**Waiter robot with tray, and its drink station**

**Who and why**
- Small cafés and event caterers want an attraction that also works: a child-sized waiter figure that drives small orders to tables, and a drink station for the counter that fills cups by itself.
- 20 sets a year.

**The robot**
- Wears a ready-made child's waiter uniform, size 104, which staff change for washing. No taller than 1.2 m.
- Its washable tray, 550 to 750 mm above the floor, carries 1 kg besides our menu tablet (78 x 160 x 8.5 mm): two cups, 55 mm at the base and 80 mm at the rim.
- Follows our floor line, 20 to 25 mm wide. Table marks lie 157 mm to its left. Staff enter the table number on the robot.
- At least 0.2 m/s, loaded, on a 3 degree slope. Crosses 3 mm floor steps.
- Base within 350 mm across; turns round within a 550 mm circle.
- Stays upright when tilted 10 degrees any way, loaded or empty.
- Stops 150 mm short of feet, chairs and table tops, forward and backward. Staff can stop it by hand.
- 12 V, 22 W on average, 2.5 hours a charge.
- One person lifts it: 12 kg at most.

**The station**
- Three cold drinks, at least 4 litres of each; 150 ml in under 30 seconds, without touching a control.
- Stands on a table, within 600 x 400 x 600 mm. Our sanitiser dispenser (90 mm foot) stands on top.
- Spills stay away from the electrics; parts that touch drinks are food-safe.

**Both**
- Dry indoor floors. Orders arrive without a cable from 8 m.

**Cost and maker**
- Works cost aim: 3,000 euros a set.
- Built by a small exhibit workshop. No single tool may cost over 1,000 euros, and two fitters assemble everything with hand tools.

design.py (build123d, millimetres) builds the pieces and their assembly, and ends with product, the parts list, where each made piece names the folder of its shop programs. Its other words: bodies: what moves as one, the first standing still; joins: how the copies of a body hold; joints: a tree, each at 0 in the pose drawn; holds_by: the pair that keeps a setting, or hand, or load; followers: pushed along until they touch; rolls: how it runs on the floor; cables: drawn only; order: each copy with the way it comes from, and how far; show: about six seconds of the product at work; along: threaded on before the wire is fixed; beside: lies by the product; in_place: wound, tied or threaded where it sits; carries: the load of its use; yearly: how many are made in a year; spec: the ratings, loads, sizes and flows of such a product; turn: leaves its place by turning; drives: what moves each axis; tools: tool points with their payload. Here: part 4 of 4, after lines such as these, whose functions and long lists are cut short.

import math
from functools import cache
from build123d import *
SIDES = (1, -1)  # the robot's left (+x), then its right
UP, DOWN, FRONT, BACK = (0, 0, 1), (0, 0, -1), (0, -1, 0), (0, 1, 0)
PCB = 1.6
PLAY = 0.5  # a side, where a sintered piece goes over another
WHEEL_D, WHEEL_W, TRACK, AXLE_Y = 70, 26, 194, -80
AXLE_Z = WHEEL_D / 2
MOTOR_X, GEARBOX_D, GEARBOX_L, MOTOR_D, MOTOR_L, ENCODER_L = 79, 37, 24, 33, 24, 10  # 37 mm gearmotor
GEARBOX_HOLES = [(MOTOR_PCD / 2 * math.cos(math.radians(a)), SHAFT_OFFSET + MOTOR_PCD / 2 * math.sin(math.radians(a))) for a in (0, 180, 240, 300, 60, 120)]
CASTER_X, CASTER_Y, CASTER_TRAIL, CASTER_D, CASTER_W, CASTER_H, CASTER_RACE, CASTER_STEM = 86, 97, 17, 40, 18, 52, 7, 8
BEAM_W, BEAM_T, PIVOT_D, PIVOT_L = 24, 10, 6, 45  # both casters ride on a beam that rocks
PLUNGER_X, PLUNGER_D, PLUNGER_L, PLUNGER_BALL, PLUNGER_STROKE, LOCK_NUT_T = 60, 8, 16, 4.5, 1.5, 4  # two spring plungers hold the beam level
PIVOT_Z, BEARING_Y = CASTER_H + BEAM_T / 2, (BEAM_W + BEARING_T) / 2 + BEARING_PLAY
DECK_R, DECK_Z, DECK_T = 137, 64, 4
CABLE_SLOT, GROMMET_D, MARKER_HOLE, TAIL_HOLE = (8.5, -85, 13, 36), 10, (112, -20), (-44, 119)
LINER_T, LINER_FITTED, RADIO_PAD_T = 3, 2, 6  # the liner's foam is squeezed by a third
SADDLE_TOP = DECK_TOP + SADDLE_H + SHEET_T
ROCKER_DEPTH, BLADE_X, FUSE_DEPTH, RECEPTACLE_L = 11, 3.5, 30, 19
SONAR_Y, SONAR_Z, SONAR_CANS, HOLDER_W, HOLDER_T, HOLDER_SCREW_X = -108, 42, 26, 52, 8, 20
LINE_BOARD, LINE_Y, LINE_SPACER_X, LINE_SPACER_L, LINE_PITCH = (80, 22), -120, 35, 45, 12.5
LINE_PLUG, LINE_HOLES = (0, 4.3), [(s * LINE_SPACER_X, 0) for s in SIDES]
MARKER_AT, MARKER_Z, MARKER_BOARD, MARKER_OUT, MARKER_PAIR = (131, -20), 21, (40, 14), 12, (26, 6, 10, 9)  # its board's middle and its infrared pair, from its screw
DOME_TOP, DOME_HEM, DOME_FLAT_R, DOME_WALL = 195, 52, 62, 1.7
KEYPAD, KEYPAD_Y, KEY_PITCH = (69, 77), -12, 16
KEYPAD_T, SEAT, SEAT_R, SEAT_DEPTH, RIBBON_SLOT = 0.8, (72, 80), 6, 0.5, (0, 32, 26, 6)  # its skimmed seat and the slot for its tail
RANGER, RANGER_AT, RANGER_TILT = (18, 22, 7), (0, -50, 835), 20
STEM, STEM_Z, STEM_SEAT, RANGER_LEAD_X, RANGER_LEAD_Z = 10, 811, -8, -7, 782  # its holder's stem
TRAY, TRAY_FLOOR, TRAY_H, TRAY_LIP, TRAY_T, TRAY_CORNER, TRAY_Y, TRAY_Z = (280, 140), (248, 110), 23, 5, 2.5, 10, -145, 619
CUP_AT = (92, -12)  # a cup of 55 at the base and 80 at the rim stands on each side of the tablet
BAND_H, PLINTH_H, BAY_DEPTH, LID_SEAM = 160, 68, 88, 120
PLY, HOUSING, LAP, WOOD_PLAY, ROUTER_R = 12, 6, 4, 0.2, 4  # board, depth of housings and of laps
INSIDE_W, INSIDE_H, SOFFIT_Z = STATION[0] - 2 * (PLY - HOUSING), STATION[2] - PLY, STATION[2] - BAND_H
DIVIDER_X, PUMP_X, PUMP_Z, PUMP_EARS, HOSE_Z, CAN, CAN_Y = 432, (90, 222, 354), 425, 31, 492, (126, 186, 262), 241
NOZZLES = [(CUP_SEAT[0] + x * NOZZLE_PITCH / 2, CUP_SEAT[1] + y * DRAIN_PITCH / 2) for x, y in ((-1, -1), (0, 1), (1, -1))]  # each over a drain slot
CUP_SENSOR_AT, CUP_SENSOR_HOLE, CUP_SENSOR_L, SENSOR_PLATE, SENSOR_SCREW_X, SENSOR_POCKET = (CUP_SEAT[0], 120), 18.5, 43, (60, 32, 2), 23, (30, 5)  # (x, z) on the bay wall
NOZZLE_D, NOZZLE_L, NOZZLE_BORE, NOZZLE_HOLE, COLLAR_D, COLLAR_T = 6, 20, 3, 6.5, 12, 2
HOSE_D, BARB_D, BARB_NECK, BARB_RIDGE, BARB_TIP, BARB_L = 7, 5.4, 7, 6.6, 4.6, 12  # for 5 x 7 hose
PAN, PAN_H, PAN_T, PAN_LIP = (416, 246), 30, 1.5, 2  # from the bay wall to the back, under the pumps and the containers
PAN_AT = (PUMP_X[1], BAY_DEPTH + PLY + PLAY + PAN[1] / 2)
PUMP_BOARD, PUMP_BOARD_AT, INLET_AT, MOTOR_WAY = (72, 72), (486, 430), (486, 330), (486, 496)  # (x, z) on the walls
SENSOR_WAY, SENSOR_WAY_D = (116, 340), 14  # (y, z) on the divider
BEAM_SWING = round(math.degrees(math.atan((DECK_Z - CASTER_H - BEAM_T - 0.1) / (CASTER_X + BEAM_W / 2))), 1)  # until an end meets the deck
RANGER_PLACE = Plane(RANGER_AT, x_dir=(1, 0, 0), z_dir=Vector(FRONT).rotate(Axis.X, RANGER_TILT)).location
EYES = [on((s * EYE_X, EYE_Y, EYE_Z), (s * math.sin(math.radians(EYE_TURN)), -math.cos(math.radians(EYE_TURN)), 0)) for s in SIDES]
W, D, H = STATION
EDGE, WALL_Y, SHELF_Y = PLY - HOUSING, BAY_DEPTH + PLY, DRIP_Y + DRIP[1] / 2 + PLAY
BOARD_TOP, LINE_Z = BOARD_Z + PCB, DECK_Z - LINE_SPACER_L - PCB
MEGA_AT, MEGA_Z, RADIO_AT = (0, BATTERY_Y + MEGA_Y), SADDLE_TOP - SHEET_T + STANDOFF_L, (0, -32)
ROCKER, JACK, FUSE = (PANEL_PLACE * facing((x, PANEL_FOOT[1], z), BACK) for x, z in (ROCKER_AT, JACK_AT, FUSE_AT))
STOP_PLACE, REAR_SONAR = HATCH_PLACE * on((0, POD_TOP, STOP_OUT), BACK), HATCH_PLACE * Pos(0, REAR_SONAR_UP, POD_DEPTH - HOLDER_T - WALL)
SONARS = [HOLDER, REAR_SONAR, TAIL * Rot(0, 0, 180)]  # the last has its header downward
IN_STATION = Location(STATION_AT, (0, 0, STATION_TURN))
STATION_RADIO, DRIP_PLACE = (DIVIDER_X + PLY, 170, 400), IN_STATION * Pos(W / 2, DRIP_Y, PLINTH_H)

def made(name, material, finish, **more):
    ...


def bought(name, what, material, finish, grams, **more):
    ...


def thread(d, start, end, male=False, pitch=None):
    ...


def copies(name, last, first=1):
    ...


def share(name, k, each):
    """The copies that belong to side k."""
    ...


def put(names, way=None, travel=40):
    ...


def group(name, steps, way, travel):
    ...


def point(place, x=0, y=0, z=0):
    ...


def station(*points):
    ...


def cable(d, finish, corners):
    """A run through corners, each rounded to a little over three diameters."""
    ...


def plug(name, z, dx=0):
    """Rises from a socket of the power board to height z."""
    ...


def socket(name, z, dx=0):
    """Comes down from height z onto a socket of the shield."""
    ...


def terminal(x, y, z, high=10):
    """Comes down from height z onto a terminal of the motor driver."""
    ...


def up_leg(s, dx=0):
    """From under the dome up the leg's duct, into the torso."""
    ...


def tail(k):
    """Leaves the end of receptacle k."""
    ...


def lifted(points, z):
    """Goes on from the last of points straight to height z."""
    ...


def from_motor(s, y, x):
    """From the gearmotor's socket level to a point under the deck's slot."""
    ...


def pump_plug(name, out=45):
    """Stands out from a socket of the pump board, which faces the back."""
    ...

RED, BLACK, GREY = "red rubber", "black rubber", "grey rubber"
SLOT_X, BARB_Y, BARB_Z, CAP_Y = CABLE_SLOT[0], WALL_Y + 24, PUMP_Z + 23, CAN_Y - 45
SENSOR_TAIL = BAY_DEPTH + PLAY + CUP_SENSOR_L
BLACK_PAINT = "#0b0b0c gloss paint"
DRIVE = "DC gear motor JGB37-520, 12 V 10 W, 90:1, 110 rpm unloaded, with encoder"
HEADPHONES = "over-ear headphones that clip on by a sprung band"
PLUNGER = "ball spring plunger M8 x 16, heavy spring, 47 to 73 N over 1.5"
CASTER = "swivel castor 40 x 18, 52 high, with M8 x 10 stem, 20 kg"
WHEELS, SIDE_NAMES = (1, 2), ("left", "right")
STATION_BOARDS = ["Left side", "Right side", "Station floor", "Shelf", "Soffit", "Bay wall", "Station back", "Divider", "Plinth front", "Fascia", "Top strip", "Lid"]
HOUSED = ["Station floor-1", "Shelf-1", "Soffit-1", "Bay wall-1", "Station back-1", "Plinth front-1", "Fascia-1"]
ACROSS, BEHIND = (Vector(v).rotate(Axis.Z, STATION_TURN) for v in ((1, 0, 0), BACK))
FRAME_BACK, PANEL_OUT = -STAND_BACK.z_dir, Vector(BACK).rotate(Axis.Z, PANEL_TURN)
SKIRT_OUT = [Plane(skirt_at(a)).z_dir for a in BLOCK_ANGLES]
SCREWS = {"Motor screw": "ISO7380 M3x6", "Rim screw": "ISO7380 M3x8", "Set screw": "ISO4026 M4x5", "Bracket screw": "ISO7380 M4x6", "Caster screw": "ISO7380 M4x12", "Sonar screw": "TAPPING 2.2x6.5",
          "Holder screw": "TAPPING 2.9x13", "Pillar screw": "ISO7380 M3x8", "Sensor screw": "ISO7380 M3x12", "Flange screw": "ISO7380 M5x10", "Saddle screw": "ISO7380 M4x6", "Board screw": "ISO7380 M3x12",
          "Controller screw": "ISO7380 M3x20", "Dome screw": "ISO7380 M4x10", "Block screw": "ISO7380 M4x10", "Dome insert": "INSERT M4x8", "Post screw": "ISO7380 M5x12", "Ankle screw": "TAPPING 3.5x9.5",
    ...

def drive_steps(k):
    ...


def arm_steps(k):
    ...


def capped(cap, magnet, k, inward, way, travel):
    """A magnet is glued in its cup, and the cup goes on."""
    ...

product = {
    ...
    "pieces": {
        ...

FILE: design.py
        **made("Throat holder", "PA12", "#18181a plastic"),
        **made("Head", "PA12", "#dedee0 paint"),
        **made("Eye", "resin", "#08080a gloss plastic"),
        **made("Tray", "HIPS", "#e6e3de plastic"),
        **made("Tray foot", "HIPS", "#e6e3de plastic"),
        **made("Magnet cap", "HIPS", "#e6e3de plastic"),
        **made("Tablet stand", "aluminium 5052-H32", "aluminium"),
        **made("Tablet frame", "PA12", "#7d7a7a paint"),
        **{k: v for name in STATION_BOARDS for k, v in made(name, "plywood", BLACK_PAINT).items()},
        **made("Gutter", "aluminium 6063-T6", "black paint"),
        **made("Drip pan", "HIPS", "black plastic"),
        **made("Drip tray", "HIPS", "#0b0b0c gloss plastic"),
        **made("Drip cover", "HDPE", "#0b0b0c gloss plastic"),
        **made("Sensor plate", "ABS", "black plastic"),
        **made("Nozzle", "stainless steel 304", "stainless steel"),
        **made("Pump board", "FR4", "green"),
        **bought("Gearmotor", DRIVE, "steel", "zinc steel", 200, threads=[thread(3, (*h, 0), (*h, -6)) for h in GEARBOX_HOLES]),
        **bought("Motor shaft", DRIVE, "steel", "steel", 8),
        **bought("Tyre", "robot tyre 70 x 26", "rubber", "#4a4a4c rubber", 40),
        **bought("Caster plate", CASTER, "steel", "zinc steel", 30, threads=[thread(CASTER_STEM, (0, 0, CASTER_H), (0, 0, CASTER_H + BEAM_T), True)]),
        **bought("Caster fork", CASTER, "steel", "zinc steel", 45),
        **bought("Caster wheel", CASTER, "PP", "dark grey plastic", 22),
        **bought("Plunger", PLUNGER, "steel", "blackened steel", 4, threads=[thread(PLUNGER_D, (0, 0, 0), (0, 0, -PLUNGER_L), True)]),
        **bought("Plunger ball", PLUNGER, "steel", "steel", 0.4),
        **bought("Battery", "sealed lead-acid battery 12 V 7 Ah", "ABS", "dark grey plastic", 2200),
        **bought("Controller", "Arduino Mega 2560 controller module 5 V", "FR4", "#0b6f86 plastic", 37),
        **bought("Motor driver", "L298N dual H-bridge module 12 V, 2 A a channel", "FR4", "#b8203c plastic", 26),
        **bought("Radio", "HC-05 Bluetooth serial module 5 V", "FR4", "#1c4f9c plastic", 4),
        **bought("Sonar", "HC-SR04 ultrasonic range sensor 5 V", "FR4", "#9aa3ad plastic", 9),
        **bought("Range sensor", "VL53L1X time-of-flight range sensor in a case, 5 V", "ABS", "#0c0c0e gloss plastic", 3),
        **bought("Marker sensor", "TCRT5000 infrared sensor module 5 V", "FR4", "#4a55a8 plastic", 4),
        **bought("Keypad", "membrane keypad 4 x 4, self-adhesive", "PET", "#9dbbd0 plastic", 8),
        **bought("Stop button", "emergency stop button 16 mm, latching, normally closed, 24 V 3 A", "PA6", "red plastic", 20, threads=[thread(16, (0, 0, 0), (0, 0, -12), True, 1)]),
        **bought("Stop button nut", "panel nut M16x1", "brass", "nickel", 3, threads=[thread(16, (0, 0, 0), (0, 0, 3), pitch=1)]),
        **bought("Line pillar", "hexagon spacer M3 x 45, tapped", "brass", "nickel", 7, threads=[thread(3, (0, 0, 0), (0, 0, LINE_SPACER_L))]),
        **bought("Grommet", "push-in rubber grommet, 6 bore, for a 10 hole in 4 plate", "rubber", "black rubber", 0.5),
        **bought("Slot grommet", "oval push-in rubber grommet for a 13 x 36 slot in 4 plate", "rubber", "black rubber", 2),
        **bought("Fuse holder", "panel fuse holder 5 x 20 with a 6.3 A slow fuse", "PA6", "black plastic", 7, threads=[thread(12, (0, 0, 0), (0, 0, -10), True, 1)]),
        **bought("Fuse holder nut", "panel nut M12x1", "PA6", "black plastic", 1, threads=[thread(12, (0, 0, 0), (0, 0, 3), pitch=1)]),
        **bought("Receptacle", "insulated clip-on blade receptacle 4.8 x 0.8, crimped on its lead", "brass", "#b8302a plastic", 1),
        **bought("Plug pin", "spring pin ISO 8752 4 x 20", "spring steel", "blackened steel", 1.3),
        **bought("Ankle pin", "spring pin ISO 8752 4 x 28", "spring steel", "blackened steel", 1.8),
        **bought("Saddle liner", "self-adhesive foam tape 40 x 3", "foam", "#303032 rubber", 4),
        **bought("Battery pad", "self-adhesive foam strip 40 x 6 x 3", "foam", "#303032 rubber", 0.2),
        **bought("Ribbon seal", "double-sided closed-cell foam tape, folded round the ribbon", "foam", "#18181a rubber", 0.1),
        **bought("Seam seal", "self-adhesive half-round strip of closed-cell EPDM foam, 6 x 3", "foam", "#18181a rubber", 0.5),
        **bought("Hand magnet", "neodymium magnet 12 x 3, countersunk for a 3 mm screw", "steel", "nickel", 2.2),
        **bought("Tablet pad", "self-adhesive foam pad 60 x 90 x 1.5", "foam", "#303032 rubber", 1),
        **bought("Radio pad", "double-sided foam mounting pad 24 x 14 x 6", "foam", "#303032 rubber", 0.4),
        **bought("Hose clip", "ear clip for 7 mm hose", "stainless steel 304", "stainless steel", 0.6),
        **bought("Shield spacer", "nylon spacer 4.5 x 3.2 x 12", "PA6", "white plastic", 0.1),
        **bought("Spacer", "nylon spacer 6 x 3.2 x 7", "PA6", "white plastic", 0.2),
        **bought("Tablet", "6 inch phone tablet with its own cell, 5 V 1 A", "glass", "#eef2fb gloss plastic", 175),
        **bought("Headphones", HEADPHONES, "ABS", "#111113 gloss plastic", 170),
        **bought("Ear cushion", HEADPHONES, "foam", "#18181a rubber", 10),
        **bought("Trousers", "child's trousers, size 104", "fabric", "#111114 fabric", 130),
        **bought("Shirt", "child's shirt, size 104", "fabric", "#d9def0 fabric", 100),
        **bought("Waistcoat", "child's waistcoat, size 104", "fabric", "#202025 fabric", 80),
        **bought("Bow tie", "child's bow tie", "fabric", "#16337f fabric", 12),
        **bought("Left glove", "child's cotton glove, left", "fabric", "#f4f4f2 fabric", 7),
        **bought("Right glove", "child's cotton glove, right", "fabric", "#f4f4f2 fabric", 7),
        **bought("Mask", "pleated face mask with a tie band", "fabric", "#151516 fabric", 4),
        **bought("Tart", "tart, as served", "pastry", "#e3a040 plastic", 20, prop=True),
        **bought("Pump", "peristaltic pump 12 V 10 W, 450 ml/min, food-grade tube and barbs", "PP", "#3d6fb5 plastic", 270),
        **bought("Container", "food-grade jerrycan 5 l with vented cap", "HDPE", "#e9e7df plastic", 240),
        **bought("Cup sensor", "infrared proximity sensor E18-D80NK 5 V", "ABS", "#101012 plastic", 30, threads=[thread(18, (0, 0, PLAY - PLY), (0, 0, 20), True, 1)]),
        **bought("Cup sensor nut", "panel nut M18x1", "PA6", "black plastic", 2, threads=[thread(18, (0, 0, 0), (0, 0, 4), pitch=1)]),
        **bought("Motor cap", "soft push-on cap, 36 bore, 50 deep, pierced for a 3 mm lead", "rubber", "black rubber", 13),
        **bought("Sensor cap", "soft push-on cap, 18 bore, 11.5 deep, pierced for a 4 mm lead", "rubber", "black rubber", 2),
        **bought("Dispenser", "touch-free sanitiser dispenser with its own cells", "ABS", "#e8e6e4 plastic", 300),
        **bought("Wipes box", "box of hand wipes", "card", "#eceef4 plastic", 60, prop=True),
        **{name: {"bought": size} for name, size in SCREWS.items()},
        "Nozzle nut": {"bought": "ISO4032 M6", "material": "stainless steel 304", "finish": "stainless steel"},
    },
    "bodies": {
        "base": ["Deck-1"],
        **{f"{side} wheel": [f"Motor shaft-{k}", f"Hub-{k}", f"Set screw-{k}", f"Rim-{k}", f"Tyre-{k}", *share("Rim screw", k, 3)] for k, side in zip(WHEELS, SIDE_NAMES)},
        "beam": ["Caster beam-1", "Beam pin-1", *copies("Caster plate", 2), *copies("Plunger", 2), *copies("Plunger nut", 2)],
        **{f"{side} plunger": [f"Plunger ball-{k}"] for k, side in zip(WHEELS, SIDE_NAMES)},
        **{f"{side} caster": [f"Caster fork-{k}"] for k, side in zip(WHEELS, SIDE_NAMES)},
        **{f"{side} caster wheel": [f"Caster wheel-{k}"] for k, side in zip(WHEELS, SIDE_NAMES)},
    },
    "joins": [
        *[[f"Post spigot-{k}", f"Post flange-{k}", "weld"] for k in WHEELS],  # TIG fillet on top of the flange
        *[[f"{pin}-{k}", f"{holder}-{k}", "press"] for k in WHEELS for pin, holder in (("Plug pin", "Post"), ("Plug pin", "Post plug"), ("Ankle pin", "Post"))],
        ["Beam pin-1", "Caster beam-1", "press"], *[[c, "Shoulder bar-1", "press"] for c in copies("Shoulder dowel", 4)],
        *[[f"Tyre-{k}", f"Rim-{k}", "glue"] for k in WHEELS],
        *[[c, "Battery saddle-1", "press"] for c in copies("Standoff", 4)],
        *[[f"Dome insert-{k}", f"Dome block-{k}", "press"] for k in range(1, 5)],  # heat-set
        *[[c, "Front shell-1", "glue"] for c in ("Keypad-1", "Ribbon seal-1")], ["Seam lip-1", "Rear shell-1", "glue"], ["Seam seal-1", "Seam lip-1", "glue"],
        *[[c, "Head-1", "glue"] for c in copies("Eye", 2)], ["Range sensor-1", "Throat holder-1", "glue"],
        ["Main switch-1", "Switch panel-1", "snap"],
        *[[c, blade, "clamp"] for k, blade in ((1, "Battery-1"), (2, "Main switch-1")) for c in share("Receptacle", k, 2)],
        *[[f"Radio pad-{k}", c, "glue"] for k, wall in ((1, "Battery saddle-1"), (2, "Divider-1")) for c in (wall, f"Radio-{k}")],
        *[[f"Battery pad-{k}", f"Post flange-{k}", "glue"] for k in WHEELS],
        ["Saddle liner-1", "Battery saddle-1", "glue"], ["Tablet pad-1", "Tablet stand-1", "glue"],
        # The tray stands in the hands' sockets, where four pairs of magnets draw it down through the floors of its feet with about 9 N each, and peels off one hand at a time;
        # the stand lies on its floor, where two pairs draw it down through the plastic with about 14 N each
        *[[f"{magnet}-{k}", f"{cap}-{k}", "glue"] for cap, magnet in (("Tray foot", "Tray magnet"), ("Magnet cap", "Stand magnet")) for k in range(1, 5)],
        *[[c, "Tray-1", "glue"] for c in [*copies("Tray foot", 4), *copies("Magnet cap", 4, 3)]],
        *[[c, "Tablet stand-1", "glue"] for c in copies("Magnet cap", 2)],  # epoxy
        *[[f"Tray foot-{k}", f"Hand magnet-{k}", "rests"] for k in range(1, 5)], ["Tablet stand-1", "Tray-1", "rests"],
        *[[c, "Head-1", "clamp"] for c in copies("Ear cushion", 2)],  # the headphones' sprung band presses them on
        ["Mask-1", "Head-1", "tie"], ["Bow tie-1", "Shirt-1", "tie"],  # by their bands; the trousers hang on the hips by their waistband
        ["Waistcoat-1", "Shirt-1", "rests"],
        *[[c, "Tray-1", "rests"] for c in copies("Tart", 2)],
        *[[c, side, "glue"] for c in [*HOUSED, "Gutter-1"] for side in ("Left side-1", "Right side-1")],
        ["Divider-1", "Bay wall-1", "glue"], ["Divider-1", "Station back-1", "glue"],
        *[[c, "Shelf-1", "glue"] for c in ("Bay wall-1", "Divider-1", "Station back-1")], ["Plinth front-1", "Station floor-1", "glue"],  # waterproof glue shuts these seams
        *[["Lid-1", c, "rests"] for c in ("Left side-1", "Right side-1", "Station back-1")],
        *[["Top strip-1", c, "rests"] for c in ("Left side-1", "Right side-1", "Fascia-1")],
        *[[c, "Drip pan-1", "rests"] for c in copies("Container", 3)],
        *[["Drip tray-1", c, "rests"] for c in ("Shelf-1", "Plinth front-1")], ["Drip cover-1", "Drip tray-1", "rests"],
        ["Drip pan-1", "Shelf-1", "rests"], ["Dispenser-1", "Top strip-1", "rests"], ["Wipes box-1", "Top strip-1", "rests"],
        *[[f"Motor cap-{k}", f"Pump-{k}", "press"] for k in range(1, 4)], ["Sensor cap-1", "Cup sensor-1", "press"],  # they grip by their own stretch; silicone seals the sensor's lead in its cap
    ],
    "joints": [{"name": "beam", "type": "hinge", "on": "base", "moves": "beam", "at": [0, CASTER_Y, PIVOT_Z], "axis": [0, 1, 0], "range": [-BEAM_SWING, BEAM_SWING], "holds_by": "load"}] + [  # the floor moves it against its plungers
        joint for s, side in zip(SIDES, SIDE_NAMES) for joint in (
        {"name": f"{side} wheel", "type": "hinge", "on": "base", "moves": f"{side} wheel", "at": [s * MOTOR_X, AXLE_Y, AXLE_Z], "axis": [1, 0, 0]},
        {"name": f"{side} plunger", "type": "slide", "on": "beam", "moves": f"{side} plunger", "at": [s * PLUNGER_X, CASTER_Y, DECK_Z], "axis": [0, 0, 1], "range": [-PLUNGER_STROKE, 0]},
        {"name": f"{side} swivel", "type": "hinge", "on": "beam", "moves": f"{side} caster", "at": [s * CASTER_X, CASTER_Y, CASTER_H - CASTER_RACE], "axis": [0, 0, 1]},
        {"name": f"{side} caster wheel", "type": "hinge", "on": f"{side} caster", "moves": f"{side} caster wheel", "at": [s * CASTER_X, CASTER_Y + CASTER_TRAIL, CASTER_D / 2], "axis": [1, 0, 0]})],
    "followers": [{"joint": f"{side} plunger", "between": [f"Plunger ball-{k}", "Deck-1"], "toward": 1} for k, side in zip(WHEELS, SIDE_NAMES)],
    # The driver leaves about 10 V at the motor: 92 rpm unloaded, 1.1 N m stalled, and 67 rpm (0.24 m/s) at the 0.3 N m that it gives for long.
    # With its payload on a 3 degree slope, speeding up at 0.3 m/s2, a wheel needs 0.22 N m.
    "drives": [{"joint": f"{side} wheel", "by": [f"Gearmotor-{k}", f"Motor shaft-{k}"], "rated": 0.3, "peak": 1.1, "speed": 400, "brake": False} for k, side in zip(WHEELS, SIDE_NAMES)],
    "rolls": {"along": [0, -1, 0], "wheels": [pair for k, side in zip(WHEELS, SIDE_NAMES) for pair in ([f"{side} wheel", f"Tyre-{k}"], [f"{side} caster wheel", f"Caster wheel-{k}"])]},
    "tools": [{"on": "Tray-1", "at": [CUP_AT[0], TRAY_Y + CUP_AT[1], TRAY_Z + TRAY_T], "payload_kg": 1}],
    "carries": [{"on": ["Tray-1"], "newtons": 10}, {"on": ["Shelf-1"], "newtons": 150}],
    "beside": [*[f"{name}-1" for name in STATION_BOARDS], "Gutter-1", "Drip pan-1", "Drip tray-1", "Drip cover-1", *copies("Container", 3), *copies("Pump screw", 6), *copies("Pump board screw", 4),
               *copies("Sensor plate screw", 2), *copies("Motor cap", 3), "Sensor cap-1", "Radio pad-2", "Radio-2", "Dispenser-1", "Wipes box-1"],
    # Robot, 12 V: battery (7 Ah) -> 6.3 A fuse in the switch panel -> main switch -> power board; the charging socket lies behind the fuse, and no plug before it.
    #   Motor rail, 12 V 4 A peak: relay K1, whose coil the stop button breaks (0.5 A resettable fuse) -> L298N -> one pair to each gearmotor (1.9 A stalled).
    #     The controller ramps the wheels down at 0.5 m/s2, and shorts the windings only at rest. Stopped by the button or switched off, K1 lays the rail on a 15 ohm resistor,
    #     which the motors feed through the driver's diodes: 0.2 N m a wheel from full speed, half of what would lift the casters. There is no mechanical brake.
    #     A shunt on the power board measures this rail's current, 1 V an ampere. Over 0.3 N m a wheel (17 N of thrust) for 50 ms the controller stops:
    #     a seat that has met the hips needs 20 N to lift the casters.
    #     The L298N's regulator and enable jumpers are off: it takes its 5 V from the shield, whose pull-downs hold both bridges off until the controller drives them.
    #   Logic rail, 5 V 2 A from the power board's converter: shield -> controller's 5 V pin and every sensor (0.4 A in all).
    #     Two more cores bring the controller the motor rail's current and a share of its volts, so that it can tell a collision, a flat battery and a pressed stop button.
    #   Shield, one keyed socket of its own size for each: encoders, line board (whose lamps the controller switches, to subtract daylight), marker sensor,
    #     front sonar and tail sonar (feet, bags, chair legs and crawling children), range sensor at the throat (table tops and seats, down the left leg),
    #     rear sonar (table tops and guests, down the right leg with the stop button's lead), radio, and the L298N's two speed and four direction lines. The keypad takes a plain pin strip.
    #   The tablet runs on its own cell, and is charged off the tray.
    # Station, 12 V 3 A from an enclosed adapter at its socket: pump board -> one MOSFET and one pair to each pump (0.8 A); its 5 V feeds the cup sensor and the radio, whose input it drives at 3.3 V.
    # A run with several cores is drawn as one cable, without its plugs; the six 7 mm runs are the drink hoses, of food-grade silicone
    "cables": [
        cable(2.5, RED, [*tail(0), (90, -60, 117), (90, 40, 120), *lifted([point(FUSE, z=-FUSE_DEPTH - out) for out in (0, 10)], 120)[::-1]]),
        cable(2.5, RED, [*lifted([point(FUSE, 0, 5.5, -19)], 104), *lifted(tail(2), 104)[::-1]]),
        cable(2.2, RED, [*lifted([point(FUSE, 0, 5.5, -16)], 102), *lifted([point(JACK, -1.5, 3, -11.5)], 102)[::-1]]),
        cable(2.5, RED, [*lifted(tail(3), 106), (84, 30, 106), (84, -56, 106), (20, -58, 106), *plug("supply", 106, -2)[::-1]]),
        cable(2.5, BLACK, [*lifted(tail(1), 100), (20, -60, 100), *plug("supply", 100, 2)[::-1]]),
        cable(2.2, BLACK, [*lifted([point(JACK, 1.5, 3, -11.5)], 112), (96, 60, 112), (96, -40, 100), (72, -61, 90), *tail(1)[::-1]]),
        *[cable(2.2, colour, [*plug("driver", 93 - dx, dx), (8, -64, 93 - dx), (28, -64, 95 - dx), *terminal(5.5 - 1.25 * dx, 17.5, 95 - dx)]) for dx, colour in ((-1.5, RED), (1.5, BLACK))],
        cable(3, BLACK, [*plug("stop", 112), (-76, -75, 114), (-76, -10, 140), *up_leg(-1, -2.5), (-10, 30, 692), *[point(STOP_PLACE, z=-30 - out) for out in (10, 0)]]),
        cable(3, GREY, [*socket("rear sonar", 176)[::-1], *up_leg(-1, 2.5), (0, 36, 684), point(REAR_SONAR, 0, 6, -PCB - 7)]),
        cable(2.5, BLACK, [*socket("range sensor", 176)[::-1], *up_leg(1), (0, 0, RANGER_LEAD_Z - 30), (0, 0, RANGER_LEAD_Z), (0, -38, RANGER_LEAD_Z), (RANGER_LEAD_X - 0.5, -38, STEM_Z - 12),
                           *[point(RANGER_PLACE, RANGER_LEAD_X, -RANGER[1] / 2 - out, -RANGER[2] / 2) for out in (14, 0)]]),
        cable(3, BLACK, [*plug("logic", 150), (-30, -50, 184), *socket("logic", 184)]),
        cable(2.5, RED, [*from_motor(1, AXLE_Y - 5, SLOT_X - 3), (SLOT_X - 3, AXLE_Y - 5, 110), *terminal(17.5, 7, 110)]),
        cable(2.5, RED, [*from_motor(-1, AXLE_Y - 1, SLOT_X - 3), (SLOT_X - 3, AXLE_Y - 1, 100), *terminal(-15.5, 7, 100)]),
        cable(2.5, GREY, [*from_motor(1, AXLE_Y + 3, SLOT_X - 3), (SLOT_X - 3, AXLE_Y + 3, 176), *socket("encoders", 176, -3)]),
        cable(2.5, GREY, [*from_motor(-1, AXLE_Y + 7, SLOT_X - 1), (SLOT_X - 1, AXLE_Y + 7, 172), *socket("encoders", 172, 3)]),
        cable(3, GREY, [*terminal(-8.5, 18, 172, 8.5)[::-1], *socket("driver", 172)]),
        cable(3, GREY, [*[(LINE_PLUG[0], LINE_Y + LINE_PLUG[1] + out, LINE_Z + PCB + 2) for out in (2, 16)], (SLOT_X + 2, -92, 30), (SLOT_X + 2, -92, 170), (6, -60, 181), *socket("line", 181)]),
        cable(2.5, GREY, [(0, SONAR_Y + 8.6, SONAR_Z + 6), (4, -93.5, SONAR_Z + 7), (SLOT_X - 1.5, -95.5, 64), (SLOT_X - 1.5, -96.5, 160), (18, -60, 177), *socket("sonar", 177)]),
        cable(2.5, GREY, [*[point(SONARS[2], 0, 6, -PCB - 7 - out) for out in (0, 11)], (-30, 105, SONAR_Z - 6), (*TAIL_HOLE, 46), (*TAIL_HOLE, 125), (-30, 95, 172), *socket("tail sonar", 172)]),
        cable(2.5, GREY, [(MARKER_AT[0] - 6.5, MARKER_AT[1], MARKER_Z + 6), (MARKER_AT[0] - 6.5, MARKER_AT[1], 38), (*MARKER_HOLE, 50), (*MARKER_HOLE, 125), (56, 4, 172), *socket("marker", 172)]),
        cable(2.5, GREY, [(RADIO_AT[0] + 16, RADIO_AT[1], SADDLE_TOP + RADIO_PAD_T + PCB + 4), (RADIO_AT[0] + 16, RADIO_AT[1], 182), *socket("radio", 182)]),
        cable(0.6, "#c9b27a plastic", [(0, KEYPAD_Y + KEYPAD[1] / 2, DOME_TOP + 0.3), (0, RIBBON_SLOT[1], DOME_TOP + 0.4), (0, RIBBON_SLOT[1], 183), *socket("keypad", 183)]),
        *[cable(HOSE_D, "white silicone", station((x - 12, BARB_Y, BARB_Z), (x - 12, BARB_Y, 495), (x, CAP_Y, 495), (x, CAP_Y, PLINTH_H + 12))) for x in PUMP_X],
        *[cable(HOSE_D, "white silicone", station((x + 12, BARB_Y, BARB_Z), (x + 12, BARB_Y, HOSE_Z), (x + 12, turn, HOSE_Z), (nx, y, HOSE_Z), (nx, y, SOFFIT_Z + PLY + COLLAR_T)))
          for x, turn, (nx, y) in zip(PUMP_X, (NOZZLES[0][1], 76, NOZZLES[2][1]), NOZZLES)],
        *[cable(3, BLACK, station(*pump_plug(f"pump {k + 1}", 55 - 8 * k), (MOTOR_WAY[0], WALL_Y + 55 - 8 * k, MOTOR_WAY[1] + 2 - 4 * k), (MOTOR_WAY[0], 18 + 4 * k, MOTOR_WAY[1] + 2 - 4 * k),
                                  (420, 18, 455 - 5 * k), (x + 30, 17, 455 - 5 * k), (x + 30, 17, PUMP_Z - 22), (x, 17, PUMP_Z - 22), (x, 17, PUMP_Z), (x, WALL_Y - 58, PUMP_Z))) for k, x in enumerate(PUMP_X)],
        cable(4, BLACK, station(*pump_plug("sensor", 36), (DIVIDER_X + 32, WALL_Y + 36, 390), (DIVIDER_X + 32, *SENSOR_WAY), (CUP_SENSOR_AT[0] + 18, *SENSOR_WAY), (CUP_SENSOR_AT[0] + 18, SENSOR_TAIL + 13, 150),
                                *[(CUP_SENSOR_AT[0], SENSOR_TAIL + out, CUP_SENSOR_AT[1]) for out in (13, 0)])),
        cable(4, BLACK, station(*pump_plug("supply"), (INLET_AT[0], 290, INLET_AT[1]), (INLET_AT[0], D - 13, INLET_AT[1]))),
        cable(2.5, GREY, station(*pump_plug("radio", 78), (STATION_RADIO[0] + 36, STATION_RADIO[1] + 16, STATION_RADIO[2]), (STATION_RADIO[0] + RADIO_PAD_T + PCB + 4, STATION_RADIO[1] + 16, STATION_RADIO[2]))),
    ],
    "order": [
        put("Deck-1"), put([*copies("Grommet", 2), "Slot grommet-1"], UP, 10),
        *drive_steps(1), *drive_steps(2),
        *group("beam", [put("Caster beam-1"), put("Beam pin-1", BACK, 50), put("Beam bearing-1", BACK, 15), put("Beam bearing-2", FRONT, 15),
                        *[put([f"Caster plate-{k}", f"Caster fork-{k}", f"Caster wheel-{k}"], DOWN, 20) for k in WHEELS]], DOWN, 40), put(copies("Caster screw", 4), DOWN, 70),
        # With the beam level on two 2 mm gauges, each plunger is screwed in until its ball touches the deck, and is locked
        *[put([f"Plunger-{k}", f"Plunger ball-{k}"], DOWN, 30) for k in WHEELS], put(copies("Plunger nut", 2), DOWN, 20),
        *group("sonar", [put("Sonar holder-1"), put("Sonar-1", BACK, 20), put(copies("Sonar screw", 2), BACK, 20)], DOWN, 70),
        *group("tail", [put("Tail skid-1"), put("Sonar-3", FRONT, 20), put(copies("Sonar screw", 6, 5), FRONT, 20)], DOWN, 70),
        *group("marker", [put("Marker holder-1"), put("Marker sensor-1", UP, 60), put("Marker screw-1", UP, 60)], DOWN, 70), put(copies("Holder screw", 6), UP, 20),
        put(copies("Line pillar", 2), DOWN, 70), put(copies("Pillar screw", 2), UP, 20),
        *[step for k in WHEELS for step in group(f"foot {k}", [put(f"Post flange-{k}"), put(f"Post spigot-{k}", UP, 20)], UP, 20)], put(copies("Flange screw", 8), DOWN, 70),
        put(copies("Battery pad", 2), UP, 10), put("Battery-1", UP, 120), put(copies("Receptacle", 2), FRONT, 15),
        *group("saddle", [put("Battery saddle-1"), put(copies("Standoff", 4), DOWN, 80), put("Saddle liner-1", DOWN, 70)], UP, 120), put(copies("Saddle screw", 4), UP, 80),
        *group("panel", [put("Switch panel-1"), put(["Main switch-1", "Socket-1", "Fuse holder-1"], PANEL_OUT, 35), put(["Socket nut-1", "Fuse holder nut-1"], -PANEL_OUT, 35),
                         put(copies("Receptacle", 4, 3), -PANEL_OUT, 15)], PANEL_OUT, 60), put(copies("Panel screw", 2), UP, 80),
        *[step for k, out in enumerate(SKIRT_OUT, 1) for step in group(f"block {k}", [put(f"Dome block-{k}"), put(f"Dome insert-{k}", out, 15)], UP, 30)], put(copies("Block screw", 4), UP, 30),
        put(copies("Spacer", 8), UP, 80), put(["Power board-1", "Motor driver-1"], UP, 80), put(copies("Board screw", 8), UP, 80),
        put(["Controller-1", "Radio pad-1"], UP, 30), put(["Radio-1", *copies("Shield spacer", 4)], UP, 30), put("Shield-1", UP, 30), put(copies("Controller screw", 4), UP, 30),
        put("Line board-1", DOWN, 40), put("Line shroud-1", DOWN, 30), put(copies("Sensor screw", 2), DOWN, 30),

        # The figure is built and dressed on the bench, with both posts' ends free; its three leads are dropped down the legs' ducts before the torso goes on
        *group("figure", [
            put("Leg unit-1"),
            *[step for k in WHEELS for step in group(f"post {k}", [put(f"Post-{k}"), put(f"Post plug-{k}", UP, 40), put([f"Plug pin-{k}", f"Ankle pin-{k}"], (1, 0, 0), 35)], DOWN, 620)],
            put(copies("Ankle screw", 2), BACK, 120), put("Torso-1", UP, 260), put("Waist screw-1", BACK, 30),
            *group("bar", [put("Shoulder bar-1"), *[put(share("Shoulder dowel", k, 2), (s, 0, 0), 15) for k, s in zip(WHEELS, SIDES)]], (1, 0, 0), 250), put(copies("Bar screw", 4), BACK, 80),
            *arm_steps(1), *arm_steps(2), put(copies("Hand magnet", 4), UP, 20), put(copies("Magnet screw", 4), UP, 20),
            *group("hatch", [put("Hatch cover-1"), put("Stop button-1", UP, 40), {"put": ["Stop button nut-1"], "path": [[0, 0, -30], [0, -60, 0]]},
                             put("Sonar-2", FRONT, 60), put(copies("Sonar screw", 4, 3), FRONT, 60)], BACK, 60), put(copies("Hatch screw", 4), BACK, 70),
            *group("throat", [put("Throat holder-1"), put("Range sensor-1", Plane(RANGER_PLACE).z_dir, 15)], FRONT, 30), put("Throat screw-1", FRONT, 50),
            {"put": ["Trousers-1"], "in_place": "threaded"},  # drawn up over the free ends of the posts
            *[{"put": [c], "in_place": "opened"} for c in ("Shirt-1", "Waistcoat-1", "Left glove-1", "Right glove-1")], {"put": ["Bow tie-1"], "in_place": "tied"},  # pulled on and done up
            *group("head", [put("Head-1"), *[put(f"Eye-{k}", Plane(place).z_dir, 20) for k, place in zip(WHEELS, EYES)]], UP, 40), put("Neck screw-1", BACK, 70),
            {"put": ["Mask-1"], "in_place": "tied"}, put(["Headphones-1", *copies("Ear cushion", 2)], UP, 140)], UP, 100), put(copies("Post screw", 4), BACK, 100),
        *group("front shell", [put("Front shell-1"), put(["Keypad-1", "Ribbon seal-1"], UP, 10)], FRONT, 200),
        *group("rear shell", [put("Rear shell-1"), *group("lip", [put("Seam lip-1"), put("Seam seal-1", UP, 10)], DOWN, 20)], BACK, 120), *[put(f"Dome screw-{k}", out, 20) for k, out in enumerate(SKIRT_OUT, 1)],
        *group("tray", [put("Tray-1"), *[step for k in range(1, 5) for step in capped("Tray foot", "Tray magnet", k, UP, DOWN, 10)],
                        *[step for k in (3, 4) for step in capped("Magnet cap", "Stand magnet", k, UP, DOWN, 10)]], UP, 40),
        *group("tablet", [put("Tablet stand-1"), *[step for k in (1, 2) for step in capped("Magnet cap", "Stand magnet", k, DOWN, BACK, 50)], put("Tablet pad-1", -FRAME_BACK, 10),
                          *group("frame", [put("Tablet frame-1"), put("Tablet-1", FRAME_BACK, 20)], -FRAME_BACK, 30), put(copies("Frame screw", 4), FRAME_BACK, 60)], UP, 30),
        put(copies("Tart", 2), UP, 40),
        *group("station", [
            put("Left side-1"), put("Station floor-1", ACROSS, 20), put("Shelf-1", ACROSS, 20),
            *group("wall", [put("Bay wall-1"), put(copies("Pump", 3), BEHIND, 70), put(copies("Pump screw", 6), BEHIND, 50), put(copies("Spacer", 12, 9), BEHIND, 40), put("Pump board-1", BEHIND, 40),
                            put(copies("Pump board screw", 4), BEHIND, 40), put(copies("Hose clip", 9, 4), UP, 20),
                            *group("cup sensor", [put("Cup sensor-1"), put("Cup sensor nut-1", -BEHIND, 15), put("Sensor plate-1", BEHIND, 40), put("Cup sensor nut-2", BEHIND, 40)], BEHIND, 20),
                            put(copies("Sensor plate screw", 2), BEHIND, 40), put("Sensor cap-1", BEHIND, 40), put(copies("Motor cap", 3), -BEHIND, 60)], ACROSS, 20),
            *group("soffit", [put("Soffit-1"), put(copies("Nozzle", 3), UP, 30), put(copies("Nozzle nut", 3), DOWN, 20), put(copies("Hose clip", 3), UP, 20)], -BEHIND, 100),
            *group("back", [put("Station back-1"), put("Socket-2", BEHIND, 20), put("Socket nut-2", -BEHIND, 20)], ACROSS, 20),
            *group("divider", [put("Divider-1"), put("Radio pad-2", ACROSS, 10), put("Radio-2", ACROSS, 10)], UP, 480),
            put("Right side-1", ACROSS, 20), put(["Plinth front-1", "Fascia-1"], -BEHIND, 20), put("Gutter-1", UP, 30), put("Top strip-1", UP, 20),
            put("Drip tray-1", UP, 40), put("Drip cover-1", UP, 20),
            {"put": ["Drip pan-1"], "turn": {"at": list(point(IN_STATION, PAN_AT[0], WALL_Y + PLAY, PLINTH_H + PAN_H)), "axis": list(ACROSS), "angle": 45}, "path": [list(BEHIND * 40), [0, 0, 480]]},
            put(copies("Container", 3), UP, 480), put("Lid-1", UP, 20), put("Dispenser-1", UP, 20), put("Wipes box-1", UP, 220)], ACROSS, 100),
    ],
    "show": [{"move": {"roll": 500}, "seconds": 2.5}, {"move": {"roll": 500}, "seconds": 0.8}, {"move": {"left swivel": 180, "right swivel": -180, "roll": 500 - 2 * CASTER_TRAIL}, "seconds": 0.8}, {"move": {"roll": 0}, "seconds": 2.4}],
    "spec": {"grams": 10600, "volts": 12, "watts": 22, "run_hours": 2.5},
}
